Subject: Plug-in on-delay timer relay for control cabinets

Hello,

Our panel builders need a plug-in timer relay for machine controls. When its supply comes on, it waits for a set delay and then changes over four contacts together. Removing the supply resets it. We expect to buy 100,000 a year.

It must fit our 14-blade sockets, which stand side by side. Body and base may not exceed the socket's 21 x 27 mm outline, nor stand more than 70 mm above its top. The limit on mass is 60 g. Blades are 2.6 x 0.5 mm and about 6 mm long, in columns 4.4 mm apart. The supply pair uses the outer columns, 6.4 mm from one short edge. The rows of commons, normally open and normally closed contacts follow at steps of 6.35, 6.3 and 4.1 mm.

The supply is 120 V AC, 50/60 Hz, plus or minus 15%, and we allow 3 VA. Each pole carries 5 A at 250 V AC, all four at once. Insulation must pass 2 kV for one minute. The socket has no earth, so nothing that can be touched in service may be live.

Delays run from 0.2 s to 72 h. The fitter sets them with the relay in its socket and must be able to read the setting. The time is adjusted by hand, but a brush with a sleeve must never turn seconds into hours. We also want to see whether the supply is on and whether the contacts have changed over.

The relay should ignore supply breaks of up to 5 ms and be ready to start again 0.3 s after switching off. Cabinets are indoors but dusty, so we ask for IP50. People will pull the relay out by its body with 50 N, and force any knob against its ends with 0.2 Nm.

Regards,
Purchasing, control panels

**Design reasoning**

**1. What the socket leaves us**

The socket fixes the outline at 21 x 27 and the poles at 4.4 pitch. With 1 mm walls, the room inside is 19 x 25 at the mouth. Neighbouring blades are 4.4 - 2.6 = 1.8 apart, so I can only lengthen the surface paths between them.

The load cases are 5 A in four poles at once, pull-in at 102 V with a hot coil, and rough hands. I size for 60 N on the case and 0.25 Nm on the time setting, a little above the brief.

**2. One magnet for four poles, with the contacts on the blades**

Four small relays on a board would need twelve power connections, and nothing would tie the poles together. One armature moves all four.

A magnet with its contacts at the far end would need a conductor to each of the twelve contact blades. I put the contacts at the plug end instead. The eight fixed contacts are riveted straight into their blades, and only the four commons need flexible leads.

The coil stands across the case's height, with the armature above it. The moulded carrier is 17.8 wide, which leaves 1.2 of the 19 for a board alongside, too little once parts are fitted. The electronics therefore go in front, behind an insulating wall. The case becomes 57 long to the face behind the dial.

**3. Splitting 0.7 mm of contact travel**

The armature rocks through 1.9 degrees on the yoke's edge, without a pin. The contacts sit 21 from that edge, so they travel 21 x sin 1.9° = 0.70. Of this, 0.16 relieves the leaves, 0.35 is the open gap and 0.19 is overtravel.

The leaves are beryllium copper, 2.4 x 0.25, and free over 12. Their stiffness is 3 x 125,000 x 0.003125 / 12³ = 0.68 N/mm, so 0.19 of overtravel gives 0.13 N per contact. At rest the return spring pulls with 3.1 N at an arm of 3. That gives 3.1 x 3 / 21 / 4 = 0.11 N on each closed contact.

So small a gap depends on where the magnet sits. The yoke's foot has an 8 x 2.4 T-head pressed into the base with 0.04 interference a side. An M2 screw holds it there.

**4. A coil that pulls in at 102 V**

An AC coil would need a shading ring against hum, and the timer needs DC anyway. I rectify the supply and use a DC coil.

The winding room is 3.85 x 10.4 = 40 mm². It takes 14,500 turns of 0.04 wire, which is 18.2 mm² of copper, or 46%. The core is 4.5 in diameter with a 7 mm pole. At 102 V and 100 °C I estimate 19 Nmm on the open armature, against 9 to 13 from spring and leads. Pressing the contacts together adds 4 x 0.13 x 21 = 11 Nmm at the end of the stroke, where the pull is greater. This must be tested.

The drive is chopped to 75% for 0.1 s to pull in, then to 40% to hold, which limits heat. A 0.05 stainless shim keeps the armature from sticking to the pole.

The coil has its own reservoir capacitor behind a diode. It bridges short breaks without keeping the timer alive after switch-off. Alone it would hold its charge for minutes, so two 150 kΩ resistors in series on the main board bleed it. With a capacitor of 4 to 10 µF, tolerance included, they bring the 195 V of a 138 V supply down to 60 V in at most 0.3 x 10 x ln(195 / 60) = 3.5 s. A 5 ms break costs at most 5 / (300 x 4) = 0.4% of the voltage through them, and at 120 V they lose 170² / 300,000 = 0.1 W.

**5. 5 A through moving parts**

A blade has 1.3 mm², or 0.7 mm² beside its eye. The silicone leads have 0.33 mm², so they run at 5 / 0.33 = 15 A/mm². Thicker leads would load the armature more. The leaves have only 0.35 mm² beside their anchor holes, in a poorer conductor than copper, so both need a heating test.

Each blade sits in a pocket outside, and 0.8 barriers stand between the contacts inside. The carrier has walls on both faces between its leaves.

**6. Setting the delay on live electronics**

The boards are not isolated from the supply, so everything that reaches the front is plastic: dial, shaft, keys and light pipes.

One dial over the whole span would be unreadable. Three two-position keys select seven ranges, ending at 1 s, 10 s, 1 min, 10 min, 1 h, 10 h and 100 h. The dial covers a tenth to the whole of each, so the ranges join. The keys stand only 0.2 proud and have a screwdriver groove, so that a sleeve slides over them.

Neighbouring relays hide the case's sides, so the ranges must be read from the front. With all keys up the range is 1 s. The left key down makes it ten times longer, the middle one gives minutes, the right one hours, and these two together 100 h, whether the left key is up or down. Three printed lines beside the keys say so: "1 s 1↓ x10", "2↓ min 3↓ h" and "2↓ 3↓ 100 h". With letters 1 high they take 3 x 1 + 2 x 0.3 = 3.6 by 11 x 0.8 = 8.8, and 3.8 by 9.7 is free.

The dial is clear polycarbonate, 19.3 across, over a scale cut in the case. Outside its ten marks stand printed figures from 1 to 10, also 1 high, for tenths of the range. A lug on it meets the ends of a recess in the front wall, to keep finger torque off the potentiometer. At 0.25 Nm the lug carries 250 / 4.85 = 52 N on 1.9 x 1.0 mm, or 27 MPa.

The potentiometer travels 240°. If the dial did too, tolerances would decide which stops first. The recess gives the dial 216°, so it stops (240 - 216) / 2 = 12° early at each end. Against that I allow 5° for the potentiometer's stops, 3° for its mounting and the shaft's fits, and 1.2° for 0.1 at the lug, or 9.2° in all. Fixed scale ends in the firmware would pass these 9.2° on to the delay: 0.9 x 9.2 / 216 = 3.8% of the range, or 38% too much at its lowest tenth, and the ranges might not join. So at the test the dial is turned to both stops, and the firmware stores the readings there, nominally 5% and 95% of the potentiometer's travel, as the ends of the scale.

**7. Holding the case against a pull**

Two base lugs reach 0.4 into the case's windows over a height of 3.7. At 60 N they bear 60 / (2 x 0.4 x 3.7) = 20 MPa. Eight crush ribs take out the play. Inside shoulders stop the blades from staying behind in the socket.

**Making, at 100,000 a year**

- Case: moulded in PC-ABS V0 on a long core with 0.5° draft. Side slides form the windows and keep the outside parallel. The scale's figures and the keys' table are pad printed on the front.
- Base, carrier and bobbin: moulded in PBT-GF30 V0. The carrier is moulded round its leaves and the bobbin round its tags.
- Support and keys: moulded in PA6 V0. The support has openings under its clips' barbs, so it needs no slides.
- Dial and light pipes: moulded in PC. The shaft is acetal.
- Blades, leaves, armature, yoke and shim: stamped. Yoke and armature are annealed after forming and then nickel plated.
- Core and silver contacts: cold headed, then riveted.
- Coil and tape: machine wound. Return spring: coiled from stainless wire. Coil tags: cut from brass wire and tinned.
- Boards: FR4, etched and soldered.
- Bought: M2 x 4 screw, 9 mm potentiometer with 240° of travel, three-pole switch, pin header, electronic components and wire.

**Order of assembly**

1. Rivet the fixed contacts to their blades. Push all blades into the base from inside, stake them outside, and solder the flexible leads to the commons.
2. Rivet the moving contacts to the leaves, mould the carrier round them, and stake it to armature and shim.
3. Wind and tape the bobbin. Rivet the core through it into the yoke.
4. Press the yoke into the base and drive the screw with thread locker.
5. Slide the moving contacts between the fixed ones, swing the armature down between the yoke's ears and hook on the spring. Solder the leads to the leaves, then bend the yoke's tab to trim the spring.
6. Press the keys on the switch's sliders. Join the boards to the support, clip it to the yoke and solder the four links.
7. Snap on the printed case, then fit light pipes, dial and shaft. Dial and potentiometer must be at mid-travel for this, as the shaft's two flats also fit half a turn out. Turn the dial to both stops to store the scale's ends. Test.

**Check against the brief**

- Outline 21 x 27: met only at nominal size, with no slack, so the moulding tolerances must lie inwards, far enough to take in the 0.04 a side by which the crush ribs can push the walls out. Dial and lugs stay inside it.
- Height above socket 70: met, 62.0 to the tip of the shaft's head.
- Mass 60 g: not shown yet. The 50 g is a budget; the drawn pieces, the wires and the components on the boards must still be added up, and a sample weighed.
- Blade pattern: met as drawn, with blades of 2.6 x 0.5 standing 5.8 out of the base, columns at 4.4, the supply pair 6.4 from the edge and the rows at steps of 6.35, 6.3 and 4.1.
- Four poles together: to be tested. One armature moves all four, but their spread in time is open.
- 102 to 138 V: to be tested. Pull-in margin with a hot coil is the main risk.
- 3 VA: to be tested. The unit is rated at 1.7 W, of which the bleed resistors take 0.1 W, but rectified current raises the apparent power. The limit needs a power factor of at least 1.7 / 3 = 0.57, and a rectifier with a reservoir can fall below that. If this one does, the 40% holding drive must come down or a series resistor must spread the charging current.
- 5 A on all poles: to be tested, above all for the temperature of leads and leaves.
- 2 kV: to be tested. The plug's 1.8 spacing cannot be improved.
- Nothing live to touch: met in the socket. All that reaches the front is plastic, the gaps round the keys are only 0.2, and the screw is sunk in the face that the socket covers.
- 0.2 s to 72 h: to be tested with the timer's firmware. The seven ranges are laid out for 0.1 s to 100 h.
- Setting readable: to be tested. The scale has figures and the keys have their table, and both fit on the front, but at 1 high they must be tried in a dim cabinet.
- Range secure against a sleeve: to be tested. The keys stand only 0.2 proud, but the force that moves the sliders must be measured.
- Supply and output visible: missed in part. One lamp shows the supply, but the second shows the coil's current and not the contacts themselves. Question to the buyer: is that enough, or should a lever enlarge the carrier's 6 x sin 1.9° = 0.2 of travel to move a flag behind a window, at the cost of another part and another joint to keep dust out of?
- 5 ms breaks and 0.3 s reset: to be tested.
- IP50: to be tested. Close overlaps do the sealing; there is no gasket.
- 50 N pull: to be tested. A straight pull is shared by both lugs, but a rocking pull can load one alone, with 50 / (0.4 x 3.7) = 34 MPa on 0.4 of engagement.
- 0.2 Nm at the stops: to be tested. The lug is sized for 0.25 Nm and stops 12° before the potentiometer does, against 9.2° of tolerances.

One danger and one limit stay open. In an opened unit the coil's capacitor can still give a shock for 3.5 s after unplugging, and for minutes if a bleed resistor has failed, so the relay is exchanged, not repaired, and the print on the case must gain a warning against opening it. The relay also does not break fault currents; the cabinet's fuse must. The largest fuse that still protects the contacts has to be found by test and given to the buyer before release.

**Not yet drawn: a flag for the contacts**

It waits for the buyer's answer. The model that follows also leaves out the print and the small components on the boards, the bleed resistors among them.

design.py (build123d, millimetres) builds the pieces and their assembly, and ends with product, the parts list, where each made piece names the folder of its shop programs. Its other words: bodies: what moves as one, the first standing still; joins: how the copies of a body hold; joints: a tree, each at 0 in the pose drawn; after: joints that move first; holds_by: the pair that keeps a setting, or hand, or load; stops: copies that meet at the end of a range; followers: pushed along until they touch; springs: their two ends; order: each copy with the way it comes from, and how far; show: about six seconds of the product at work; stands: false if it is held, hung or bolted down; mounted: what a wall, door or bench holds; flexes: a piece that bends as the hinge; in_place: wound, tied or threaded where it sits; yearly: how many are made in a year; spec: the ratings, loads, sizes and flows of such a product; turn: leaves its place by turning; tools: tool points with their payload; harnesses: wires and cables with their ends, holds and runs, cut to length. Part 1 of 2:

FILE: design.py
"""Plug-in on-delay timer: a four-pole clapper relay on a 14-blade base, two boards, a dial."""
from math import copysign, cos, radians, sin, sqrt

from build123d import *

# x runs from the case's rim to the dial.

# Case
LENGTH, WIDTH, HEIGHT, WALL, FRONT_WALL, CASE_R = 57, 21, 27, 1, 1.3, 0.5
MID, INNER_R, DRAFT, PLAY, LATCH_PLAY = HEIGHT / 2, 0.9, 0.5, 0.1, 0.15
CRUSH = 0.04  # a side, in press fits and on crush ribs
STEP, STEP_H = 0.5, 5.7
WINDOW_X, WINDOW_L, WINDOW_H = 1.5, 2, 4.2
TAB_L, TAB_H, PRY_L, PRY_W = 0.5, 5, 2.3, 4.6
DIAL_Z, BORE, COLLAR_D, COLLAR_X = 14.5, 7.8, 14, 54.6  # bore and collar
SWEEP, STOP_R, STOP_DEPTH, STOP_ANGLE = 216, 5.8, 1.2, 50  # end stops bear 0.25 Nm, 12 degrees before the pot's own
TICKS, TICK_R = 10, 6.3  # scale under the clear dial, with room outside for printed figures
LAMPS, PIPE_D, PIPE_HEAD, PIPE_SUNK = [(-6.3, 23.7), (6.3, 23.7)], 2, 2.6, 0.3  # power and output
RAIL_X, RAIL_Y = 36, 8.3  # grooves for the main board

# Range switch and the insulating keys that work it through the front
SWITCH_Y, SWITCH_Z, SWITCH_H = -4.1, 6.6, 2.5
SLIDER_W, SLIDER_PITCH, SLIDER_TRAVEL, SLIDER_SUNK, SLIDER_OUT = 1, 2.54, 1, 0.6, 0.8
KEY_Z, KEY_W, KEY_H, KEY_T, KEY_RECESS = 3.1, 2.35, 1.9, 1, 1
SLIDER_Z = SWITCH_Z + SLIDER_TRAVEL / 2
SLIDERS = [SWITCH_Y + n * SLIDER_PITCH for n in (-1, 0, 1)]

# Plug: relay 14 blade, 2.6 x 0.5, columns at 4.4, rows 4.1, 6.3 and 6.35 apart
BLADE_W, BLADE_T, PITCH = 2.6, 0.5, 4.4
POLES = [(n - 1.5) * PITCH for n in range(4)]
SUPPLY = [POLES[0], POLES[3]]
BETWEEN = [-PITCH, 0, PITCH]
SUPPLY_Z = 6.4
COMMON_Z = SUPPLY_Z + 6.35
NO_Z = COMMON_Z + 6.3
NC_Z = NO_Z + 4.1
CONTACT_PINS = [(y, z) for z in (NC_Z, NO_Z) for y in POLES]
SOLDER_PINS = [(y, COMMON_Z) for y in POLES] + [(y, SUPPLY_Z) for y in SUPPLY]

# Base
FLANGE, PAD, PAD_W, PAD_H, PAD_Z, BOSS_D = 1, 0.4, 18.6, 14, 18, 4.4
LUG_X, LUG_H, LUG_OUT = WINDOW_X + PLAY / 2, 3.7, 0.5
FLOOR, SKIRT, RIB, BARRIER, BARRIER_T, CELL_X = 1.6, 4.2, 1, 7.8, 0.8, -0.2
CRUSH_R, CRUSH_Y, CRUSH_Z = 0.5, 7.5, 10.5  # ribs round the skirt
SEAT_X, SCREW_X, SCREW_Z, SCREW_D, SCREW_L = 3, 1.3, 7.5, 2, 4

# Blades, from their shoulders; half outlines are (along, across, corner radius)
TIP, EYE_L, EYE_W = -7.2 - FLOOR, 3.1, 1.2
EYE_X = TIP + 2.4
RIVET_X, RIVET_D, ROOT_W, WIRE_HOLE = 3.5, 1.2, 2.7, 1
BLADE_END = RIVET_X + 1.6

# Contacts and leaves
CONTACT_D, FIXED_H, GAP, DOME = 2.6, 0.8, 0.35, 0.15
LEAF_T, LEAF_W, TAIL, LEAD_X = 0.25, 2.4, 0.2, -1.2
CONTACT_X = FLOOR + RIVET_X
MOVING_H = (NC_Z - NO_Z - BLADE_T - LEAF_T - GAP) / 2 - FIXED_H

# Magnet
IRON, IRON_W, BEND_R, YOKE_Z = 1.5, 11, 0.8, 1.9
FOOT_W, FOOT_TOP, FOOT_COLLAR, EAR_W, EAR_H = 6, 10.4, 0.8, 1.5, 1.2
TENON_W, TENON_H = 8, 2.4  # the foot's T-head, pressed into the base, keeps the contacts' setting
PILOTS, PILOT_D = [(-3, 14), (3, 14)], 1.5  # locate the support on the upright
PIVOT_X, POLE_Z, CORE_X, STROKE = 26, 17, 16, 1.9
CORE_D, POLE_D, POLE_T, SPIGOT_D, SHIM = 4.5, 7, 0.95, 3, 0.05
TUBE_D, COIL_D, CHEEK_D, CHEEK, LOW_CHEEK = 6.3, 14, 15.2, 0.9, 1.2
LEAD_IN, TAPE_T = 0.4, 0.15  # the wire's ends pass under turns and tape in grooves of the lower cheek
BOBBIN_Z = YOKE_Z + IRON
CORE_L = POLE_Z - SHIM - POLE_T - BOBBIN_Z
BOBBIN_H = CORE_L - PLAY
COIL_H = BOBBIN_H - CHEEK - LOW_CHEEK
BLOCK_X, BLOCK_L, BLOCK_W, BLOCK_DROP = 2.5, 3, 17.8, 1.4
TAG_D, TAG_L, TAG_X, TAG_Y, TAG_Z = 0.8, 6, 3.3, 7.7, -0.3
ARMATURE_T, NOSE, WING, TANG_W, TANG_NECK = 1.2, -13.5, 1.6, 3, 1.8
STUDS, STUD_D = [(-4.5, -2.8), (-4.5, 2.8)], 1.5
CARRIER_X, CARRIER_L, CARRIER_W, CARRIER_T = -6, 6, 17.8, 2.2
LEAF_ROOT = CARRIER_X - CARRIER_L / 2
ARM = 21  # pivot to contacts, which travel 0.16 of relief, the gap and 0.19 of overtravel
KINK_X, KINK, KINK_R, PRELOAD = LEAF_ROOT - 0.5, 1, 2, 0.8  # the leaf is bent PRELOAD degrees further than it sits
TIP_RISE = (ARM + KINK_X) * sin(radians(KINK))
REST_Z = NC_Z - BLADE_T / 2 - FIXED_H - MOVING_H - LEAF_T / 2
LEAF_Z = (REST_Z - POLE_Z - ARM * sin(radians(STROKE))) / cos(radians(STROKE)) - TIP_RISE
LEAF = [(-ARM - 1.3, LEAF_W / 2, 1), (TAIL, LEAF_W / 2, 0.8)]
# Contact, anchor and lead; the last is off centre, so that a leaf fits the carrier's mould one way up only
LEAF_HOLES = [(-ARM, 0, RIVET_D), (CARRIER_X, 0, WIRE_HOLE), (LEAD_X, 0.2, WIRE_HOLE)]

# Return spring, its hooks round the notched necks of tang and tab
SPRING_ARM, SPRING_D, SPRING_WIRE = 3, 3.2, 0.4
HOOK_Z, HOOK_W, HOOK_NECK, HOOK_END = 6.8, 2.6, 1.5, 1.5
HOOK_R, HOOK_IN = (SPRING_D - SPRING_WIRE) / 2, SPRING_D / 2 - SPRING_WIRE
SPRING_X = PIVOT_X + SPRING_ARM
SPRING_Z = HOOK_Z + sqrt(HOOK_IN**2 - HOOK_NECK**2 / 4) - HOOK_R
SPRING_TOP = POLE_Z + ARMATURE_T - SPRING_ARM * sin(radians(STROKE)) - sqrt(HOOK_IN**2 - TANG_NECK**2 / 4) + HOOK_R
SPRING_L = SPRING_TOP - SPRING_Z


def notched(at, width, neck):
    """Half the outline of a tongue's end, with a neck for the spring's hook."""
    return [(at - 0.8, width / 2, 0), (at - 0.3, neck / 2, 0), (at + 0.3, neck / 2, 0), (at + 0.8, width / 2, 0),
            (at + HOOK_END, width / 2, 0)]


# Outlines of armature, shim and yoke
NECK = IRON_W / 2 - EAR_W - PLAY
ARMATURE = [(NOSE, IRON_W / 2, 3), (-IRON - PLAY, IRON_W / 2, 0.3), (-IRON - PLAY, NECK, 0), (PLAY, NECK, 0),
            (PLAY, IRON_W / 2, 0.3), (WING, IRON_W / 2, 0.6), (WING, TANG_W / 2, 0.5),
            *notched(SPRING_ARM, TANG_W, TANG_NECK)]
SHIM_PLATE = [(NOSE, 4.6, 3), (-2.8, 4.6, 1)]
YOKE_TAPER = [(-8, FOOT_W / 2, 1), (-4, IRON_W / 2, 1)]
BEND_K = 0.38
BEND_L = radians(90) * (BEND_R + BEND_K * IRON)
LANCE = [(0, HOOK_W / 2, 0), *notched(BEND_L + SPRING_ARM - BEND_R, HOOK_W, HOOK_NECK)]

# Support and boards
SUPPORT_X, SUPPORT_T, CLIP_Z, CLIP_H, BARB = 32.5, 1.2, 9, 3, 0.5
CLIP_X = PIVOT_X - IRON - LATCH_PLAY - SUPPORT_X
BOARD_T, BOARD_W, BOARD_H, MAIN_Z, FRONT_X = 1, 17.7, 23.7, 22.6, 51
MAIN_X = SUPPORT_X + SUPPORT_T
MAIN_L = FRONT_X - MAIN_X
SWITCH_X = FRONT_X + BOARD_T + SWITCH_H
PEG_Y, PEG_Z, PEG_D, PEG_HOLE, SHAFT_HOLE = 2.1, 8.4, 1.6, 1.8, 4
HEADER_PITCH, HEADER_BACK, HEADER_TAIL, HEADER_PIN, HEADER_HOLE = 2, 3, 2.8, 0.5, 0.8
HEADER_PINS = [-2 * HEADER_PITCH, 0, 2 * HEADER_PITCH]  # every second place, for the supply's voltage
HEADER_Z = MAIN_Z - BOARD_T - HEADER_PITCH / 2
LINK_PADS = {"J1": ("A2", (1.5, 7.1)), "J2": ("A1", (1.5, -7.1)), "J3": ("COIL", (1.5, 3)), "J4": ("DC", (1.5, -3))}
POT_W, POT_H, ROTOR_D, ROTOR_FLATS = 9.8, 4.5, 5, 1.5
# (height, half width, radius): narrower where it passes the rails
FRONT_BOARD = [(MID - BOARD_H / 2, BOARD_W / 2, 0), (HEADER_Z - 1.5, BOARD_W / 2, 0),
               (HEADER_Z - 0.5, RAIL_Y - 2 * PLAY, 0), (MID + BOARD_H / 2, RAIL_Y - 2 * PLAY, 0)]
INNER_LEAD, OUTER_LEAD, SUPPLY_LINK, COIL_LINK = 36.5, 36, 42, 26  # free lengths
LINK_COLOURS = {"J1": "blue", "J2": "brown", "J3": "black", "J4": "red"}

# Dial, from its face
DIAL_X, DIAL_D, DIAL_H, DIAL_TAPER, FLUTES = 60.5, 19.3, 3.4, 2.5, 90
HEAD_D, HEAD_RIM, HEAD_T = 9.4, 0.5, 1.2
DIAL_FACE, DIAL_WALL, HUB_W, LEG_W, LEG_T, CATCH = 1.8, 1.2, 3.8, 2, 1.1, 0.3
SHAFT_D, SHAFT_FLATS, DIAL_FLATS, SHAFT_L, SLIT_L = 2.7, 1.4, 1.7, 14, 9
HUB_END = COLLAR_X - PLAY - DIAL_X
SETTING = 90  # clockwise from the middle of the scale
DIAL_ENDS = [-SWEEP / 2 - SETTING, SWEEP / 2 - SETTING]

UP = (Align.CENTER, Align.CENTER, Align.MIN)
DOWN = (Align.CENTER, Align.CENTER, Align.MAX)
AHEAD = (Align.MIN, Align.CENTER, Align.CENTER)


def across(x):
    """The plane square to the length; its sketch coordinates are y and z."""
    return Plane.YZ.offset(x)


def facing(x, y=0, z=0):
    """A place whose own z points to the front."""
    return across(x).location * Pos(y, z)


def mirrored(half):
    return [(x, -y, r) for x, y, r in half] + half[::-1]


def outline(half):
    """A stamping's symmetric face."""
    with BuildSketch(mode=Mode.PRIVATE) as face:
        Polygon(*[(x, y) for x, y, _ in mirrored(half)], align=None)
        for x, y, r in mirrored(half):
            if r:
                fillet(face.vertices().sort_by_distance((x, y, 0))[0], r)
    return face.sketch


def sector(radius, angle):
    """A slice of a disc, symmetric about +y."""
    with BuildSketch(mode=Mode.PRIVATE) as face:
        with BuildLine():
            rim = CenterArc((0, 0), radius, 90 - angle / 2, angle)
            Polyline(rim @ 1, (0, 0), rim @ 0)
        make_face()
    return face.sketch


def make_case():
    inside, groove = LENGTH - FRONT_WALL, MAIN_Z - BOARD_T / 2
    with BuildPart() as rails:
        with BuildSketch(across(inside)), Locations((0, groove)):
            with GridLocations(2 * RAIL_Y + 1.6, BOARD_T + 2 * PLAY + RIB, 2, 2):
                Rectangle(1.6, RIB)
        extrude(amount=RAIL_X - inside, taper=DRAFT)
        chamfer([edge for edge in rails.edges().group_by(Axis.X)[0] if abs(edge.center().Z - groove) < BOARD_T], 0.45)
    with BuildPart() as case:
        with BuildSketch(across(0)), Locations((0, MID)):
            RectangleRounded(WIDTH, HEIGHT, CASE_R)
        extrude(amount=LENGTH + STEP)
        with BuildSketch(across(LENGTH)):  # leaves the step below the dial
            with Locations((0, STEP_H + MID)):
                Rectangle(WIDTH, HEIGHT)
            with Locations((0, DIAL_Z)):
                Circle(DIAL_D / 2 + 2 * PLAY)
        extrude(amount=STEP, mode=Mode.SUBTRACT)
        fillet(case.edges().group_by(Axis.X)[-1].group_by(Axis.Z)[-1], 0.3)
        with BuildSketch(across(0)), Locations((0, MID)):
            RectangleRounded(WIDTH - 2 * WALL, HEIGHT - 2 * WALL, INNER_R)
        extrude(amount=inside, taper=DRAFT, mode=Mode.SUBTRACT)
        fillet(case.edges(Select.LAST).group_by(Axis.X)[-1], 0.3)
        # Rim tabs, flared snap windows, pry notch
        with BuildSketch(across(0)):
            with Locations((0, MID)):
                RectangleRounded(WIDTH, TAB_H, 0.6)
                Rectangle(WIDTH - 2 * WALL, TAB_H, mode=Mode.SUBTRACT)
        extrude(amount=-TAB_L)
        with BuildSketch(across(WINDOW_X)), Locations((0, MID)):
            Rectangle(WIDTH, WINDOW_H)
            with PolarLocations((WIDTH - WALL) / 2, 2):
                Trapezoid(WINDOW_H + 2 * WALL, WALL, 45, rotation=90)
        extrude(amount=WINDOW_L, mode=Mode.SUBTRACT)
        with Locations((0, 0, HEIGHT)):
            Box(PRY_L, PRY_W, 3 * WALL, align=AHEAD, mode=Mode.SUBTRACT)
        # Board rails with flared mouths, dial collar, lamp seats and the keys' stepped window
        add(rails)
        with BuildSketch(across(inside)):
            with Locations((0, DIAL_Z)):
                Circle(COLLAR_D / 2)
            Rectangle(WIDTH, 2 * (SLIDER_Z + 1.6), mode=Mode.SUBTRACT)
        extrude(amount=COLLAR_X - inside)
        with Locations(facing(LENGTH, 0, DIAL_Z)):
            Hole(BORE / 2, LENGTH - COLLAR_X)
        with Locations(*[facing(LENGTH, y, z) for y, z in LAMPS]):
            CounterBoreHole(PIPE_D / 2, (PIPE_HEAD + PLAY) / 2, PIPE_SUNK, FRONT_WALL)
        for depth, drop in ((FRONT_WALL + STEP, 0), (KEY_RECESS, SLIDER_TRAVEL)):
            with BuildSketch(across(LENGTH + STEP)), Locations((SWITCH_Y, KEY_Z - drop / 2)):
                RectangleRounded(3 * SLIDER_PITCH + 2 * PLAY, KEY_H + drop + 4 * PLAY, 0.2)
            extrude(amount=-depth, mode=Mode.SUBTRACT)
        with BuildSketch(across(LENGTH)), Locations((0, DIAL_Z)):
            add(sector(STOP_R + 2 * PLAY, SWEEP + STOP_ANGLE))
        extrude(amount=-STOP_DEPTH, mode=Mode.SUBTRACT)
        with BuildSketch(across(LENGTH)), Locations((0, DIAL_Z)):
            with PolarLocations(TICK_R, TICKS, 90 - SWEEP / 2, SWEEP, endpoint=True):
                Rectangle(1, 0.4)
        extrude(amount=-0.2, mode=Mode.SUBTRACT)
    return case.part


def make_base():
    wide, high = WIDTH - 2 * (WALL + PLAY), HEIGHT - 2 * (WALL + PLAY)
    shelf = FOOT_TOP + RIB / 2 + PLAY  # the wall between the poles and the yoke's foot
    with BuildPart() as base:
        with BuildSketch(across(0)), Locations((0, MID)):
            RectangleRounded(WIDTH, HEIGHT, 0.8)
            with GridLocations(WIDTH, 0, 2, 1):
                Rectangle(WIDTH - wide, TAB_H + 3 * PLAY, mode=Mode.SUBTRACT)
        extrude(amount=-FLANGE)
        with BuildSketch(across(-FLANGE)):
            with Locations((0, PAD_Z)):
                RectangleRounded(PAD_W, PAD_H, 0.6)
            with Locations(*SOLDER_PINS[4:]):
                Circle(BOSS_D / 2)
        extrude(amount=-PAD)
        fillet(base.edges().group_by(Axis.X)[0], 0.2)
        with BuildSketch(across(0)), Locations((0, MID)):
            RectangleRounded(wide, high, 0.8)
        extrude(amount=SKIRT, taper=2 * DRAFT)
        with BuildSketch(Plane.XY.offset(MID)):  # ramped snap lugs
            x, y = LUG_X, wide / 2
            Polygon((x, y - PLAY), (x + 1.9, y - PLAY), (x + 0.8, y + LUG_OUT), (x, y + LUG_OUT), align=None)
            fillet(vertices().group_by(Axis.Y)[-1].sort_by(Axis.X)[-1], 1)
            mirror(about=Plane.XZ)
        extrude(amount=LUG_H / 2, both=True)
        with BuildSketch(across(0)), Locations((0, MID)):  # crush ribs hold the case firm
            with GridLocations(WIDTH - 2 * (WALL + CRUSH_R - CRUSH), 2 * CRUSH_Z, 2, 2):
                Circle(CRUSH_R)
            with GridLocations(2 * CRUSH_Y, HEIGHT - 2 * (WALL + CRUSH_R - CRUSH), 2, 2):
                Circle(CRUSH_R)
        ribs = extrude(amount=SKIRT - 0.6, taper=DRAFT)
        extrude(ribs.faces().group_by(Axis.X)[-1], 0.55, taper=20)
        # Inside: a cell for each pole, the yoke's T-shaped seat, barriers
        with BuildSketch(across(SKIRT)):
            with Locations((0, MID)):
                RectangleRounded(wide - 2 * RIB, high - 2 * RIB, 0.3)
            with Locations((0, shelf), (0, (COMMON_Z + NO_Z) / 2)):
                Rectangle(wide, RIB, mode=Mode.SUBTRACT)
            with Locations(*[(y, shelf + MID) for y in BETWEEN]):
                Rectangle(BARRIER_T, HEIGHT, mode=Mode.SUBTRACT)
            with Locations((0, shelf / 2)):
                Rectangle(TENON_W + 2 * BARRIER_T, shelf, mode=Mode.SUBTRACT)
        extrude(amount=FLOOR - SKIRT, taper=DRAFT, mode=Mode.SUBTRACT)
        with BuildSketch(across(SEAT_X)), Locations((0, FOOT_TOP - TENON_H / 2)):
            Rectangle(TENON_W - 2 * CRUSH, TENON_H - 2 * CRUSH)
            Rectangle(FOOT_W + 2 * PLAY, FOOT_TOP, align=(Align.CENTER, Align.MAX))
        extrude(amount=SKIRT, mode=Mode.SUBTRACT)
        with BuildSketch(across(SKIRT)):
            with Locations(*[(y, (NO_Z + NC_Z) / 2) for y in BETWEEN]):
                Rectangle(BARRIER_T, 8.4)
            with Locations((0, shelf)):
                Rectangle(TENON_W + 2 * BARRIER_T, RIB)
        extrude(amount=BARRIER - SKIRT, taper=DRAFT)
        chamfer(base.edges().group_by(Axis.X)[-1], 0.2)
        # Outside: a creepage pocket round each blade, and the sunk screw
        with BuildSketch(across(CELL_X)), Locations(*CONTACT_PINS, *SOLDER_PINS):
            RectangleRounded(3.6, 1.8, 0.6)
        extrude(amount=-FLANGE - PAD, mode=Mode.SUBTRACT)
        with BuildSketch(across(CELL_X)), Locations(*CONTACT_PINS, *SOLDER_PINS):
            Rectangle(ROOT_W, BLADE_T)
        extrude(amount=FLOOR - CELL_X, mode=Mode.SUBTRACT)
        with Locations(Plane((-FLANGE, 0, SCREW_Z), z_dir=(-1, 0, 0))):
            CounterBoreHole(1.2, 2.3, FLANGE + SCREW_X)
    return base.part


def blade_outline(head):
    root = CELL_X - FLOOR
    return [(TIP, BLADE_W / 2, 1.2), (root - 0.7, BLADE_W / 2, 0), (root, ROOT_W / 2, 0), (0, ROOT_W / 2, 0),
            (0, 1.55, 0), (1, 1.55, 0.3), (2, head / 2, 0.3), (BLADE_END, head / 2, 0.8)]


CONTACT_BLADE, SOLDER_BLADE = blade_outline(3), blade_outline(2.4)


def blade(half, hole, staked):
    root = CELL_X - FLOOR
    with BuildPart() as piece:
        with BuildSketch():
            if staked:  # ears spread over the floor of the pocket
                with Locations((root - 0.25, 0)):
                    Trapezoid(3.2, 0.5, 55, rotation=90)
            add(outline(half))
            with Locations((EYE_X, 0)):
                SlotOverall(EYE_L, EYE_W, mode=Mode.SUBTRACT)
            with Locations((RIVET_X, 0)):
                Circle(hole / 2, mode=Mode.SUBTRACT)
        extrude(amount=BLADE_T / 2, both=True)
    return piece.part


def make_contact_blade(staked=True):
    return blade(CONTACT_BLADE, RIVET_D, staked)


def make_solder_blade(staked=True):
    return blade(SOLDER_BLADE, WIRE_HOLE, staked)


def dome(d, rim, height):
    """A round head on z = 0 with a spherical face."""
    with BuildPart(mode=Mode.PRIVATE) as head:
        with BuildSketch(Plane.XZ):
            with BuildLine():
                Polyline((0, height), (0, 0), (d / 2, 0), (d / 2, rim))
                TangentArc((0, height), (d / 2, rim), tangent=(1, 0))
            make_face()
        revolve(axis=Axis.Z)
    return head.part


def make_fixed_contact():
    with BuildPart() as contact:
        Cylinder(RIVET_D / 2, BLADE_T)
        with Locations((0, 0, BLADE_T / 2)):
            add(dome(CONTACT_D, FIXED_H - DOME, FIXED_H))
        with Locations((0, 0, -BLADE_T / 2)):
            Cylinder(0.75 * RIVET_D, 0.4, align=DOWN)
    return contact.part


def make_moving_contact():
    with BuildPart() as contact:
        Cylinder(RIVET_D / 2, LEAF_T)
        with Locations(Pos(0, 0, LEAF_T / 2), Location((0, 0, -LEAF_T / 2), (180, 0, 0))):
            add(dome(LEAF_W, MOVING_H - DOME, MOVING_H))
    return contact.part


def make_leaf():
    with BuildPart() as leaf:
        with BuildSketch():
            add(outline(LEAF))
            for x, y, d in LEAF_HOLES:
                with Locations((x, y)):
                    Circle(d / 2, mode=Mode.SUBTRACT)
        extrude(amount=1, both=True)
        with BuildSketch(Plane.XZ):
            with BuildLine():
                FilletPolyline((2 * TAIL, 0), (KINK_X, 0), (-2 * ARM - KINK_X, 2 * TIP_RISE), radius=KINK_R)
                offset(amount=LEAF_T / 2)
            make_face()
        extrude(amount=LEAF_W, both=True, mode=Mode.INTERSECT)
    return leaf.part


def make_carrier(staked=True):
    leaf = make_leaf()
    with BuildPart() as carrier:
        with BuildSketch():
            with Locations((CARRIER_X, 0)):
                RectangleRounded(CARRIER_L, CARRIER_W, 0.5)
            with Locations(*[(TAIL, y) for y in BETWEEN]):  # walls on both faces: 3 of creepage from pole to pole
                Rectangle(TAIL - LEAF_ROOT + 2, BARRIER_T, align=(Align.MAX, Align.CENTER))
        extrude(amount=CARRIER_T / 2, both=True)
        with BuildSketch(), Locations(*[(CARRIER_X, y) for _, y in STUDS]):  # feet
            RectangleRounded(CARRIER_L - 1.2, 2.2, 0.5)
        extrude(amount=ARMATURE_T - LEAF_Z)
        with Locations(*[(x, y, -LEAF_Z - SHIM) for x, y in STUDS]):
            Cylinder((STUD_D + PLAY * staked) / 2, ARMATURE_T + SHIM, align=UP)  # staking fills the holes
            Cylinder(*((1.1, 0.5) if staked else (STUD_D / 2, 1.25)), align=DOWN)
        with Locations(*[(0, y) for y in POLES]):
            add(leaf, mode=Mode.SUBTRACT)
    return carrier.part


def make_armature():
    """Drawn from its pivot: the notches take the yoke's ears, the tang's neck takes the spring."""
    with BuildPart() as armature:
        with BuildSketch():
            add(outline(ARMATURE))
            with Locations(*STUDS):
                Circle((STUD_D + PLAY) / 2, mode=Mode.SUBTRACT)
        extrude(amount=ARMATURE_T)
    return armature.part


def make_yoke():
    foot, back, top, hook = SEAT_X - CORE_X, PIVOT_X - CORE_X, POLE_Z - YOKE_Z, HOOK_Z - YOKE_Z
    corner = (Align.MIN, Align.MIN)
    with BuildPart() as yoke:
        with BuildSketch(Plane.XZ):
            with Locations((foot, 0)):
                RectangleRounded(back - foot, 2 * top, BEND_R + IRON, align=corner)
            with Locations((foot + IRON, IRON)):
                RectangleRounded(back - foot - 2 * IRON, 2 * top, BEND_R, align=corner, mode=Mode.SUBTRACT)
            with Locations((foot, FOOT_TOP - YOKE_Z), (0, top + EAR_H)):
                Rectangle(-foot, 2 * top, align=corner, mode=Mode.SUBTRACT)
        extrude(amount=IRON_W / 2, both=True)
        with BuildSketch():  # narrow at the foot, to clear the supply blades
            add(outline([(foot, FOOT_W / 2, 0), *YOKE_TAPER, (back, IRON_W / 2, 0)]))
        extrude(amount=2 * top, mode=Mode.INTERSECT)
        with Locations((back, 0, top)):  # pivot edge between two ears
            Box(3 * IRON, IRON_W - 2 * EAR_W, EAR_H, align=UP, mode=Mode.SUBTRACT)
        with Locations((foot, 0, FOOT_TOP - YOKE_Z - TENON_H / 2)):
            Box(IRON, TENON_W, TENON_H, align=AHEAD)
        with BuildSketch(across(back)):  # spring tab, lanced from the upright, and pilot holes
            with Locations((0, hook - BEND_R)):
                add(outline(LANCE), rotation=90)
            with Locations(*[(y, z - YOKE_Z) for y, z in PILOTS]):
                Circle(PILOT_D / 2)
        extrude(amount=-IRON, mode=Mode.SUBTRACT)
        with BuildSketch(Plane.XZ), Locations((back + BEND_R, hook - BEND_R)):
            add(sector(BEND_R + IRON, 90), rotation=45)
            Circle(BEND_R, mode=Mode.SUBTRACT)
        extrude(amount=HOOK_W / 2, both=True)
        with BuildSketch(Plane.XY.offset(hook)), Locations((back, 0)):
            add(outline([(BEND_R, HOOK_W / 2, 0), *notched(SPRING_ARM, HOOK_W, HOOK_NECK)]))
        extrude(amount=IRON)
        with Locations((0, 0, IRON)):
            Hole(SPIGOT_D / 2, IRON)
        with Locations(Plane((foot, 0, SCREW_Z - YOKE_Z), z_dir=(-1, 0, 0))):  # drawn collar, tapped M2
            Cylinder((SCREW_D + IRON) / 2, IRON + FOOT_COLLAR, align=DOWN)
            Hole(SCREW_D / 2, IRON + FOOT_COLLAR)
    return yoke.part


def make_core():
    with BuildPart() as core:
        Cylinder(CORE_D / 2, CORE_L, align=UP)
        with Locations((0, 0, CORE_L)):
            Cylinder(POLE_D / 2, POLE_T, align=UP)
        Cylinder(SPIGOT_D / 2, IRON, align=DOWN)
        with Locations((0, 0, -IRON)):
            Cylinder(CORE_D / 2, 0.5, align=DOWN)
    return core.part


def make_residual_shim():
    with BuildPart() as shim:
        with BuildSketch():
            add(outline(SHIM_PLATE))
            with Locations(*STUDS):
                Circle((STUD_D + PLAY) / 2, mode=Mode.SUBTRACT)
        extrude(amount=-SHIM)
    return shim.part


def make_bobbin():
    with BuildPart() as bobbin:
        with BuildSketch(Plane.XZ):
            Polygon((0, 0), (CHEEK_D / 2, 0), (CHEEK_D / 2, LOW_CHEEK - PLAY), (TUBE_D / 2, LOW_CHEEK),
                    (TUBE_D / 2, BOBBIN_H - CHEEK), (CHEEK_D / 2, BOBBIN_H - CHEEK + PLAY),
                    (CHEEK_D / 2, BOBBIN_H), (0, BOBBIN_H), align=None)
        revolve(axis=Axis.Z)
        with BuildSketch(across(BLOCK_X)):  # tag blocks, astride the yoke
            with Locations((0, -BLOCK_DROP)):
                Rectangle(BLOCK_W, BLOCK_DROP + LOW_CHEEK - LEAD_IN, align=(Align.CENTER, Align.MIN))
                Rectangle(IRON_W + 2 * PLAY, 2 * BLOCK_DROP, mode=Mode.SUBTRACT)
        extrude(amount=BLOCK_L)
        with BuildSketch(across(TAG_X)), Locations((-TAG_Y, TAG_Z), (TAG_Y, TAG_Z)):
            Circle(TAG_D / 2)
        extrude(amount=BLOCK_L, mode=Mode.SUBTRACT)
        with BuildSketch(Plane.XY.offset(BOBBIN_H / 2)):
            Circle((CORE_D + LATCH_PLAY) / 2)
        extrude(amount=BOBBIN_H / 2, both=True, taper=-DRAFT, mode=Mode.SUBTRACT)
        with BuildSketch(Plane.XY.offset(BOBBIN_H / 2)), PolarLocations(CORE_D / 2 - CRUSH, 3, 60):  # crush ribs
            Rectangle(0.4, 0.5, align=(Align.MIN, Align.CENTER))
        extrude(amount=2, both=True, taper=DRAFT)
        with BuildSketch(Plane.XY.offset(LOW_CHEEK)), PolarLocations(TUBE_D / 2, 2, 90):  # lead-in grooves
            Rectangle(CHEEK_D, RIB, align=(Align.MIN, Align.CENTER))
        extrude(amount=-LEAD_IN, mode=Mode.SUBTRACT)
    return bobbin.part


def make_winding():
    wrap, low, rim = BLOCK_X + BLOCK_L + 0.6, LOW_CHEEK - LEAD_IN / 2, CHEEK_D / 2 + 0.4
    with BuildPart() as winding:
        with BuildSketch(Plane.XY.offset(LOW_CHEEK)):
            Circle(COIL_D / 2)
            Circle(TUBE_D / 2 + PLAY / 4, mode=Mode.SUBTRACT)
        extrude(amount=COIL_H)
        for side, layer in ((-1, TUBE_D / 2 + 0.3), (1, COIL_D / 2 - 0.3)):  # skeined start and finish, led to the tags
            with BuildLine():
                end = FilletPolyline((0, side * layer, LOW_CHEEK + 0.5), (0, side * layer, low), (0, side * rim, low),
                                     (wrap, side * TAG_Y, low), (wrap, side * TAG_Y, TAG_Z + TAG_D / 2), radius=0.4)
            with BuildSketch(Plane(end @ 0, z_dir=end % 0)):
                Circle(0.15)
            sweep()
            with BuildSketch(across(wrap)), Locations((side * TAG_Y, TAG_Z)):
                Circle(TAG_D / 2 + 0.2)
                Circle(TAG_D / 2 + 0.02, mode=Mode.SUBTRACT)
            extrude(amount=0.5, both=True)
    return winding.part


def make_coil_tape():
    with BuildPart() as tape:
        with BuildSketch(Plane.XY.offset(LOW_CHEEK)):
            Circle(COIL_D / 2 + 0.02 + TAPE_T)
            Circle(COIL_D / 2 + 0.02, mode=Mode.SUBTRACT)
        extrude(amount=COIL_H)
    return tape.part


def make_coil_tag():
    with BuildPart() as tag:
        Cylinder(TAG_D / 2, TAG_L, align=UP)
    return tag.part


def make_return_spring():
    with BuildPart() as spring:
        with BuildSketch(Plane.XY.offset(2 * HOOK_R)):
            Circle(SPRING_D / 2)
            Circle(HOOK_IN, mode=Mode.SUBTRACT)
        extrude(amount=SPRING_L - 4 * HOOK_R)
        for z, way in ((HOOK_R, -1), (SPRING_L - HOOK_R, 1)):
            with BuildLine(Plane.XZ):
                Line((HOOK_R, z - way * HOOK_R), (HOOK_R, z))
                CenterArc((0, z), HOOK_R, 0, way * 180)
            with BuildSketch(Plane.XY.offset(z - way * HOOK_R)), Locations((HOOK_R, 0)):
                Circle(SPRING_WIRE / 2 - 0.01)
            sweep()
    return spring.part


def make_screw():
    with BuildPart() as screw:
        Cylinder(SCREW_D, 1.6, align=UP)
        fillet(screw.edges().sort_by(Axis.Z)[-1], 0.9)
        Cylinder(SCREW_D / 2, SCREW_L, align=DOWN)
        with BuildSketch(Plane.XY.offset(0.6)), PolarLocations(0, 2, angular_range=180):
            Rectangle(2, 0.5)
        extrude(amount=2, mode=Mode.SUBTRACT)
    return screw.part


def make_support(staked=True):
    """The insulating wall between relay and boards."""
    with BuildPart() as support:
        with BuildSketch(across(0)):
            with Locations((0, MID)):
                RectangleRounded(BOARD_W + 0.4, BOARD_H + 0.4, 0.8)
            with Locations((0, CLIP_Z)), GridLocations(IRON_W - 1.2, 0, 2, 1):  # under the barbs
                Rectangle(1.2, CLIP_H, mode=Mode.SUBTRACT)
            with Locations((0, 4.5)), GridLocations(BOARD_W, 0, 2, 1):  # for the links
                RectangleRounded(7, 3.8, 1, mode=Mode.SUBTRACT)
        extrude(amount=SUPPORT_T)
        # Two clips hook round the yoke's upright and keep it on two ribs with pilots
        with BuildSketch(Plane.XY.offset(CLIP_Z)):
            y = IRON_W / 2
            Polygon((0, y), (0, y + 1.2), (CLIP_X - 1.2, y + 0.9), (CLIP_X - 1.2, y + 0.2),
                    (CLIP_X, y - BARB), (CLIP_X, y + PLAY), align=None)
            mirror(about=Plane.XZ)
        extrude(amount=CLIP_H / 2, both=True)
        with BuildSketch(across(0)), Locations(*PILOTS):
            Rectangle(RIB, 8.5, align=(Align.CENTER, Align.MAX))
            Circle(1.1)
        extrude(amount=PIVOT_X - SUPPORT_X, taper=DRAFT)
        with BuildSketch(across(PIVOT_X - SUPPORT_X)), Locations(*PILOTS):
            Circle((PILOT_D - PLAY / 2) / 2)
        extrude(amount=PLAY - IRON, taper=4 * DRAFT)
        # Groove for the main board, a rib that backs the potentiometer, post and peg for the front board
        with BuildSketch(across(SUPPORT_T)), Locations((0, MAIN_Z - BOARD_T / 2)):
            with GridLocations(0, BOARD_T + 2 * PLAY + RIB, 1, 2):
                Rectangle(3.6, RIB)
        extrude(amount=1.6)
        with BuildSketch(across(SUPPORT_T)), Locations((PEG_Y, DIAL_Z - POT_W / 2)):
            Rectangle(SUPPORT_T, 3.4)
        extrude(amount=MAIN_L - POT_H - PLAY, taper=DRAFT)
        with BuildSketch(across(SUPPORT_T)), Locations((PEG_Y, PEG_Z)):
            Rectangle(3.4, PEG_D + 0.4)
        extrude(amount=MAIN_L, taper=DRAFT)
        with Locations(facing(SUPPORT_T + MAIN_L + BOARD_T, PEG_Y, PEG_Z)):
            Cylinder(PEG_D / 2, BOARD_T, align=DOWN)
            Cylinder(*((1.3, 0.7) if staked else (PEG_D / 2, 1.85)), align=UP)
    return support.part


def make_main_board():
    with BuildPart() as board:
        with BuildSketch():
            Rectangle(MAIN_L, BOARD_W, align=(Align.MIN, Align.CENTER))
            with Locations(*[(MAIN_L - HEADER_BACK, y) for y in HEADER_PINS]):
                Circle(HEADER_HOLE / 2, mode=Mode.SUBTRACT)
        extrude(amount=BOARD_T)
    return board.part


def make_front_board():
    with BuildPart() as board:
        with BuildSketch():
            add(outline(FRONT_BOARD), rotation=90)
            with Locations(*[(y, HEADER_Z) for y in HEADER_PINS]):
                Circle(HEADER_HOLE / 2, mode=Mode.SUBTRACT)
            for y, z, d in ((0, DIAL_Z, SHAFT_HOLE), (PEG_Y, PEG_Z, PEG_HOLE)):
                with Locations((y, z)):
                    Circle(d / 2, mode=Mode.SUBTRACT)
        extrude(amount=BOARD_T)
    return board.part


def make_header():
    with BuildPart() as header:
        with Locations((HEADER_BACK - 0.75, 0)):
            Box(1.5, 5 * HEADER_PITCH, HEADER_PITCH, align=UP)
        with Locations(*[(0, y) for y in HEADER_PINS]):
            with Locations((0, 0, -HEADER_TAIL)):
                Box(HEADER_PIN, HEADER_PIN, HEADER_TAIL + HEADER_PITCH / 2, align=UP)
            with Locations((-HEADER_PIN / 2, 0, HEADER_PITCH / 2)):
                Box(HEADER_PIN / 2 + HEADER_BACK + HEADER_TAIL, HEADER_PIN, HEADER_PIN, align=AHEAD)
    return header.part


def make_potentiometer():
    with BuildPart() as body:
        Box(POT_W, POT_W, POT_H, align=DOWN)
        Hole(ROTOR_D / 2 + PLAY / 2)
    return body.part


def keyway(flats, more=PLAY):
    """The shaft's two-flat section."""
    with BuildSketch(mode=Mode.PRIVATE) as face:
        Circle((SHAFT_D + more) / 2)
        Rectangle(flats, 2 * SHAFT_D, mode=Mode.INTERSECT)
    return face.sketch


def make_rotor():
    with BuildPart() as rotor:
        with BuildSketch():
            Circle(ROTOR_D / 2)
            add(keyway(ROTOR_FLATS), mode=Mode.SUBTRACT)
        extrude(amount=-POT_H)
    return rotor.part


def make_range_switch():
    with BuildPart() as body:
        Box(9.2, 6.7, SWITCH_H, align=DOWN)
        with GridLocations(SLIDER_PITCH, 0, 3, 1):
            Box(SLIDER_W + PLAY, SLIDER_W + SLIDER_TRAVEL, SLIDER_SUNK, align=DOWN, mode=Mode.SUBTRACT)
    return body.part


def make_slider():
    with BuildPart() as slider:
        with Locations((0, 0, -SLIDER_SUNK)):
            Box(SLIDER_W, SLIDER_W, SLIDER_SUNK + SLIDER_OUT, align=UP)
    return slider.part


def make_range_key():
    """Pressed on a slider and captive behind the front wall; head or arm closes the window in each position."""
    head, top = KEY_Z - SLIDER_Z, LENGTH + STEP - SWITCH_X
    stem = head - KEY_H / 2 + SLIDER_TRAVEL
    on_end = (Align.CENTER, Align.MIN, Align.MIN)
    with BuildPart() as key:
        with Locations((0, stem, PLAY)):
            Box(KEY_W, SLIDER_W / 2 + 0.8 - stem, KEY_T, align=on_end)
            Box(KEY_W, KEY_H - SLIDER_TRAVEL, top - KEY_RECESS, align=on_end)
        with Locations((0, head, top - KEY_RECESS + PLAY)):
            Box(KEY_W, KEY_H, KEY_RECESS + PLAY, align=UP)
        chamfer(key.edges().group_by(Axis.Z)[-1], 0.2)
        with Locations((0, head, top + 2 * PLAY)):  # groove for a screwdriver
            Box(KEY_W, 0.6, 0.5, align=DOWN, mode=Mode.SUBTRACT)
        Box(SLIDER_W - 2 * CRUSH, SLIDER_W - 2 * CRUSH, top, align=UP, mode=Mode.SUBTRACT)
    return key.part


def make_dial():
    journal, catch = BORE / 2 - PLAY, HUB_END
    with BuildPart() as hub:  # two hooks, a journal and the stop lug
        with BuildSketch(Plane.XZ):
            Polygon((0, -DIAL_FACE), (0, catch - 1.2), (journal - PLAY, catch - 1.2), (BORE / 2 + CATCH, catch - 0.3),
                    (BORE / 2 + CATCH, catch), (journal - PLAY / 2, catch), (journal, -DIAL_FACE), align=None)
        revolve(axis=Axis.Z)
        with BuildSketch(Plane.XY.offset(-DIAL_FACE)), PolarLocations(journal, 2):
            Rectangle(2 * LEG_T, LEG_W)
        extrude(amount=catch, taper=DRAFT, mode=Mode.INTERSECT)
        with BuildSketch(Plane.XY.offset(-DIAL_FACE)):
            Circle(journal)
            Rectangle(HUB_W, BORE, mode=Mode.INTERSECT)
        extrude(amount=catch + DIAL_FACE, taper=DRAFT)
        with BuildSketch(Plane.XY.offset(-DIAL_FACE)):
            add(sector(STOP_R, STOP_ANGLE))
        extrude(amount=DIAL_FACE - DIAL_H - STOP_DEPTH + PLAY)
    with BuildPart() as dial:
        with BuildSketch(Plane.XY.offset(-DIAL_H)):
            Circle(DIAL_D / 2)
        extrude(amount=DIAL_H, taper=DIAL_TAPER)
        fillet(dial.edges().sort_by(Axis.Z)[-1], 0.5)
        with PolarLocations(DIAL_D / 2 + 0.15, FLUTES, 180 / FLUTES):
            with Locations(Location((0, 0, -DIAL_H), (0, -DIAL_TAPER, 0))):
                Cylinder(0.3, 3 * DIAL_H, mode=Mode.SUBTRACT)
        with BuildSketch(Plane.XY.offset(-DIAL_H)):
            Circle(DIAL_D / 2 - DIAL_WALL)
        extrude(amount=DIAL_H - DIAL_FACE, taper=DIAL_TAPER, mode=Mode.SUBTRACT)
        fillet(dial.edges(Select.LAST).group_by(Axis.Z)[-1], 0.4)
        with BuildSketch():  # openings over the hooks, under the shaft's head
            Circle(HEAD_D / 2 - PLAY)
            Circle(journal, mode=Mode.SUBTRACT)
            Rectangle(HEAD_D, LEG_W, mode=Mode.INTERSECT)
        extrude(amount=-DIAL_FACE, mode=Mode.SUBTRACT)
        add(hub)
        add(dome(HEAD_D + PLAY, HEAD_RIM, HEAD_T), rotation=(180, 0, 0), mode=Mode.SUBTRACT)
        extrude(keyway(DIAL_FLATS), HUB_END, mode=Mode.SUBTRACT)  # drives the shaft's flats
        with Locations((0, TICK_R)):  # pointer
            Box(0.5, 1.4, 0.25, align=DOWN, mode=Mode.SUBTRACT)
    return dial.part


def make_dial_shaft():
    with BuildPart() as shaft:
        with Locations((0, 0, HUB_END - LATCH_PLAY)):  # barbs beside a slit snap behind the dial's hub
            Cone(SHAFT_D / 2 - PLAY, SHAFT_D / 2 + CATCH, 1.2, align=DOWN)
        Box(SHAFT_FLATS, HEAD_D, SHAFT_L, align=DOWN, mode=Mode.INTERSECT)
        extrude(keyway(SHAFT_FLATS, 0), -SHAFT_L)
        chamfer(shaft.edges().group_by(Axis.Z)[0], 0.3)
        with BuildSketch(Plane.XZ.offset(-0.85), Plane.XZ.offset(0.85)):  # crush ribs, tight in dial and rotor
            for flats, z in ((DIAL_FLATS, (HUB_END - HEAD_T) / 2), (ROTOR_FLATS, POT_H / 2 - SHAFT_L)):
                with Locations((0, z)):
                    RectangleRounded(flats + 2 * CRUSH, 3.6, 0.7)
        extrude(amount=0.2, both=True)
        with BuildSketch(Plane.YZ), Locations((0, HUB_END)):
            SlotOverall(SLIT_L, 1, rotation=90)
        extrude(amount=SHAFT_FLATS, both=True, mode=Mode.SUBTRACT)
        add(dome(HEAD_D, HEAD_RIM, HEAD_T), rotation=(180, 0, 0))
        Cone(HEAD_D / 2, 0, PLAY, align=UP)  # draft
    return shaft.part


def make_light_pipe():
    with BuildPart() as pipe:
        Cylinder(PIPE_D / 2 + CRUSH, 2.8, align=DOWN)
        chamfer(pipe.edges().sort_by(Axis.Z)[0], 0.25)
        Cylinder(PIPE_HEAD / 2, PIPE_SUNK + 0.2, align=UP)
        fillet(pipe.edges().sort_by(Axis.Z)[-1], 0.2)
    return pipe.part

ROCKER = Location((PIVOT_X, 0, POLE_Z), (0, STROKE, 0))  # the armature at rest
LEAVES = [ROCKER * Pos(0, y, LEAF_Z) for y in POLES]
COIL = Pos(CORE_X, 0, BOBBIN_Z)


if __name__ == "__main__":
    contact_blade, solder_blade, leaf = make_contact_blade(), make_solder_blade(), make_leaf()
    fixed, moving, tag = make_fixed_contact(), make_moving_contact(), make_coil_tag()
    slider, key, pipe = make_slider(), make_range_key(), make_light_pipe()
    assembly = Compound(children=[
        Location() * make_base(),  # Base-1
        Location() * make_case(),  # Case-1
        *[Pos(FLOOR, y, z) * contact_blade for y, z in CONTACT_PINS],  # Contact blade
        *[Pos(FLOOR, y, z) * solder_blade for y, z in SOLDER_PINS],  # Solder blade
        *[Location((CONTACT_X, y, z), (180 * (z == NC_Z), 0, 0)) * fixed for y, z in CONTACT_PINS],  # Fixed contact
        *[place * leaf for place in LEAVES],  # Leaf
        *[place * Location((-ARM, 0, TIP_RISE), (0, KINK, 0)) * moving for place in LEAVES],  # Moving contact
        ROCKER * Pos(0, 0, LEAF_Z) * make_carrier(),  # Carrier-1
        ROCKER * make_armature(),  # Armature-1
        Pos(CORE_X, 0, YOKE_Z) * make_yoke(),  # Yoke-1
        COIL * make_core(),  # Core-1
        ROCKER * make_residual_shim(),  # Residual shim-1
        COIL * make_bobbin(),  # Bobbin-1
        COIL * make_winding(),  # Winding-1
        COIL * make_coil_tape(),  # Coil tape-1
        *[COIL * facing(TAG_X, y, TAG_Z) * tag for y in (-TAG_Y, TAG_Y)],  # Coil tag
        Location((SPRING_X, 0, SPRING_Z), (0, 0, 90)) * make_return_spring(),  # Return spring-1
        Location((SCREW_X, 0, SCREW_Z), (0, -90, 0)) * make_screw(),  # Screw-1
        Pos(SUPPORT_X, 0) * make_support(),  # Support-1
        Location((MAIN_X, 0, MAIN_Z), (180, 0, 0)) * make_main_board(),  # Main board-1
        Location((FRONT_X - HEADER_BACK, 0, MAIN_Z - BOARD_T), (180, 0, 0)) * make_header(),  # Header-1
        facing(FRONT_X) * make_front_board(),  # Front board-1
        facing(FRONT_X, 0, DIAL_Z) * make_potentiometer(),  # Potentiometer-1
        facing(FRONT_X, 0, DIAL_Z) * Rot(Z=-SETTING) * make_rotor(),  # Potentiometer rotor-1
        facing(SWITCH_X, SWITCH_Y, SWITCH_Z) * make_range_switch(),  # Range switch-1
        *[facing(SWITCH_X, y, SLIDER_Z) * slider for y in SLIDERS],  # Range slider
        *[facing(SWITCH_X, y, SLIDER_Z) * key for y in SLIDERS],  # Range key
        *[facing(LENGTH - PIPE_SUNK, y, z) * pipe for y, z in LAMPS],  # Light pipe
        facing(DIAL_X, 0, DIAL_Z) * Rot(Z=-SETTING) * make_dial(),  # Dial-1
        facing(DIAL_X, 0, DIAL_Z) * Rot(Z=-SETTING) * make_dial_shaft(),  # Dial shaft-1
    ])


def copies(name, count):
    return [f"{name}-{n + 1}" for n in range(count)]


def made(name, material, finish, **more):
    return {name: {"folder": name.lower().replace(" ", "_"), "material": material, "finish": finish, **more}}


def put(what, way, travel):
    return {"put": what, "from": way, "travel": travel}


def flexible_lead(n, y):
    """Limp, fine-stranded silicone wire, good for 7 A among four: from a leaf's tail, in a loop behind the yoke and
    along the taped coil to its common blade, where it is soldered before the magnet goes in."""
    side, inner = copysign(1, y), abs(y) < PITCH
    way = [(30.6, 5, 17.4), (26, 7.9, 14), (CORE_X, 8.25, 13.9), (10.3, 6.1, 13.8)] if inner else [
        (30.8, 7.6, 16.3), (26, 8.2, 11.7), (CORE_X, 8.25, 11.6), (11, 7.6, 11.8)]
    return {"name": f"Lead {n}", "after": f"Solder blade-{n}",
            "ends": {"leaf": {"on": f"Leaf-{n}", "by": "solder", "out": X, "after": "Return spring-1",
                              "at": [PIVOT_X + LEAD_X, y, POLE_Z + LEAF_Z + 0.4]},
                     "blade": {"on": f"Solder blade-{n}", "by": "solder", "out": [1, 0.8 * side * inner, 0],
                               "at": [CONTACT_X + 0.4, y, COMMON_Z + (BLADE_T if inner else -BLADE_T)]}},
            "runs": [["leaf", INNER_LEAD if inner else OUTER_LEAD, *[[a, side * b, c] for a, b, c in way], "blade"]],
            "wires": [[f"COM{n}", "leaf.1", "blade.1", "AWG22 white silicone flex", 5]]}


def link(ref, copy, at, length, y, z):
    """From a supply blade or coil tag through the support's notch, at y and z, up to the main board."""
    net, (along, aside) = LINK_PADS[ref]
    y = copysign(y, at[1])
    way = [[(at[0] + SUPPORT_X) / 2, y, z], [MAIN_X + 1, y, z], [MAIN_X + along, -aside, 14]]
    return {"name": f"Link {net}", "after": "@timer",
            "ends": {"pin": {"on": copy, "by": "solder", "at": at, "out": X},
                     "pad": {"board": "Main board-1", "ref": ref, "out": BELOW}},
            "runs": [{"via": ["pin", length, *way, "pad"], "dressed": True}],
            "wires": [[net, "pin.1", "pad.1", f"AWG28 {LINK_COLOURS[ref]} PTFE", 0.02]]}


X, Y, Z, BACK, BELOW = [1, 0, 0], [0, 1, 0], [0, 0, 1], [-1, 0, 0], [0, 0, -1]
FOUR, THREE = (1, 2, 3, 4), (1, 2, 3)
POT = "cermet potentiometer 9 mm SMD, 47k linear, through rotor, 240 degrees, 10 mNm"
DIP = "DIP switch SMD, 3 poles, 2.54 mm pitch, low profile, J leads, raised sliders"
HEADER = "pin header 1x5, 2 mm pitch, angled, both ends 2.8 long, places 2 and 4 empty"

product = {
    "name": "Plug-in on-delay timer relay",
    "yearly": 100000,
    "pieces": {
        **made("Case", "PC-ABS V0", "#353a40 plastic"),
        **made("Base", "PBT-GF30 V0", "#2b2c27 plastic"),
        **made("Contact blade", "brass C260", "silver", set=True),
        **made("Solder blade", "brass C260", "silver", set=True),
        **made("Fixed contact", "fine silver", "silver", set=True),
        **made("Moving contact", "fine silver", "silver", set=True),
        **made("Leaf", "beryllium copper", "copper", flexible=True),  # mill-hardened strip
        **made("Carrier", "PBT-GF30 V0", "black plastic", set=True),
        **made("Armature", "steel DC01", "nickel"),
        **made("Yoke", "steel DC01", "nickel"),
        **made("Core", "cold-heading steel C10C", "nickel", set=True),
        **made("Residual shim", "stainless steel 304", "stainless steel"),
        **made("Bobbin", "PBT-GF30 V0", "white plastic"),
        **made("Winding", "copper winding", "copper"),
        **made("Coil tape", "insulation winding", "white plastic"),
        **made("Coil tag", "brass C260", "tin"),
        **made("Return spring", "stainless steel 304", "stainless steel"),
        **made("Support", "PA6 V0", "#e6e0cf plastic", set=True),
        **made("Main board", "FR4", "green plastic"),
        **made("Front board", "FR4", "green plastic"),
        **made("Range key", "PA6 V0", "white plastic"),
        **made("Light pipe", "PC", "clear"),
        **made("Dial", "PC", "clear"),
        **made("Dial shaft", "acetal (POM)", "#d8d9db plastic"),
        "Screw": {"bought": "ISO7045 M2x4"},
        "Header": {"bought": HEADER, "material": "PA6", "finish": "black plastic", "grams": 0.15},
        "Potentiometer": {"bought": POT, "material": "PA6", "finish": "black plastic", "grams": 0.5},
        "Potentiometer rotor": {"bought": POT, "material": "PA6", "finish": "white plastic", "grams": 0.1},
        "Range switch": {"bought": DIP, "material": "PA6", "finish": "black plastic", "grams": 0.06},
        "Range slider": {"bought": DIP, "material": "PA6", "finish": "white plastic", "grams": 0.002},
    },
    "bodies": {
        "frame": ["Base-1"],
        "armature": ["Armature-1", "Carrier-1", "Residual shim-1"],
        **{f"pole {n}": [f"Leaf-{n}", f"Moving contact-{n}"] for n in FOUR},
        "dial": ["Dial-1", "Dial shaft-1", "Potentiometer rotor-1"],
        **{f"slider {n}": [f"Range slider-{n}", f"Range key-{n}"] for n in THREE},
    },
    "joins": [
        *[[name, "Base-1", "stake"] for name in copies("Contact blade", 8) + copies("Solder blade", 6)],
        *[[f"Fixed contact-{n}", f"Contact blade-{n}", "stake"] for n in range(1, 9)],
        *[[f"Moving contact-{n}", f"Leaf-{n}", "stake"] for n in FOUR],
        *[["Carrier-1", f"Leaf-{n}", "overmould"] for n in FOUR],
        *[["Carrier-1", name, "stake"] for name in ("Armature-1", "Residual shim-1")],
        ["Core-1", "Yoke-1", "stake"],
        ["Core-1", "Bobbin-1", "press"],
        *[["Bobbin-1", name, "overmould"] for name in copies("Coil tag", 2)],
        ["Winding-1", "Bobbin-1", "glue"],  # wound tight
        ["Coil tape-1", "Winding-1", "glue"],  # self-adhesive
        *[["Winding-1", name, "solder"] for name in copies("Coil tag", 2)],
        ["Yoke-1", "Base-1", "press"],
        ["Screw-1", "Yoke-1", "glue"],  # thread locker
        ["Support-1", "Yoke-1", "snap"],
        ["Support-1", "Front board-1", "stake"],
        ["Header-1", "Main board-1", "solder"],
        *[[name, "Front board-1", "solder"] for name in ("Header-1", "Potentiometer-1", "Range switch-1")],
        *[[f"Range slider-{n}", f"Range key-{n}", "press"] for n in THREE],
        *[[name, "Case-1", "press"] for name in copies("Light pipe", 2)],
        ["Case-1", "Base-1", "snap"],
        ["Dial-1", "Case-1", "snap"],
        ["Dial shaft-1", "Dial-1", "snap"],
    ],
    "joints": [
        {"name": "armature", "type": "hinge", "on": "frame", "moves": "armature", "at": [PIVOT_X, 0, POLE_Z],
         "axis": [0, -1, 0], "range": [0, STROKE]},  # no pin: the coil rocks it on the yoke's edge
        *[{"name": f"leaf {n}", "type": "hinge", "on": "armature", "moves": f"pole {n}", "flexes": f"Leaf-{n}",
           "at": list((place * Pos(LEAF_ROOT, 0)).position), "axis": Y, "range": [0, 2.2],
           "after": {"armature": STROKE}}
          for n, place in zip(FOUR, LEAVES)],
        {"name": "dial", "type": "hinge", "on": "frame", "moves": "dial", "at": [COLLAR_X, 0, DIAL_Z], "axis": BACK,
         "range": DIAL_ENDS, "holds_by": ["Potentiometer rotor-1", "Potentiometer-1"]},
        *[{"name": f"range {n}", "type": "slide", "on": "frame", "moves": f"slider {n}",
           "at": [SWITCH_X, SLIDERS[n - 1], SLIDER_Z], "axis": BELOW,
           "range": [0, SLIDER_TRAVEL], "holds_by": [f"Range slider-{n}", "Range switch-1"]} for n in THREE],
    ],
    "stops": [
        {"joint": "armature", "at": 0, "between": ["Moving contact-1", "Fixed contact-1"]},  # all four poles
        {"joint": "armature", "at": STROKE, "between": ["Residual shim-1", "Core-1"]},
        *[{"joint": "dial", "at": end, "between": ["Dial-1", "Case-1"]} for end in DIAL_ENDS],
        *[{"joint": f"range {n}", "at": end, "between": [f"Range slider-{n}", "Range switch-1"]}
          for n in THREE for end in (0, SLIDER_TRAVEL)],
    ],
    "followers": [{"joint": f"leaf {n}", "between": [f"Moving contact-{n}", f"Fixed contact-{n + 4}"], "toward": -1}
                  for n in FOUR],
    "springs": [{"copy": "Return spring-1", "from": ["frame", [SPRING_X, 0, SPRING_Z]],
                 "to": ["armature", [SPRING_X, 0, SPRING_TOP]]}],
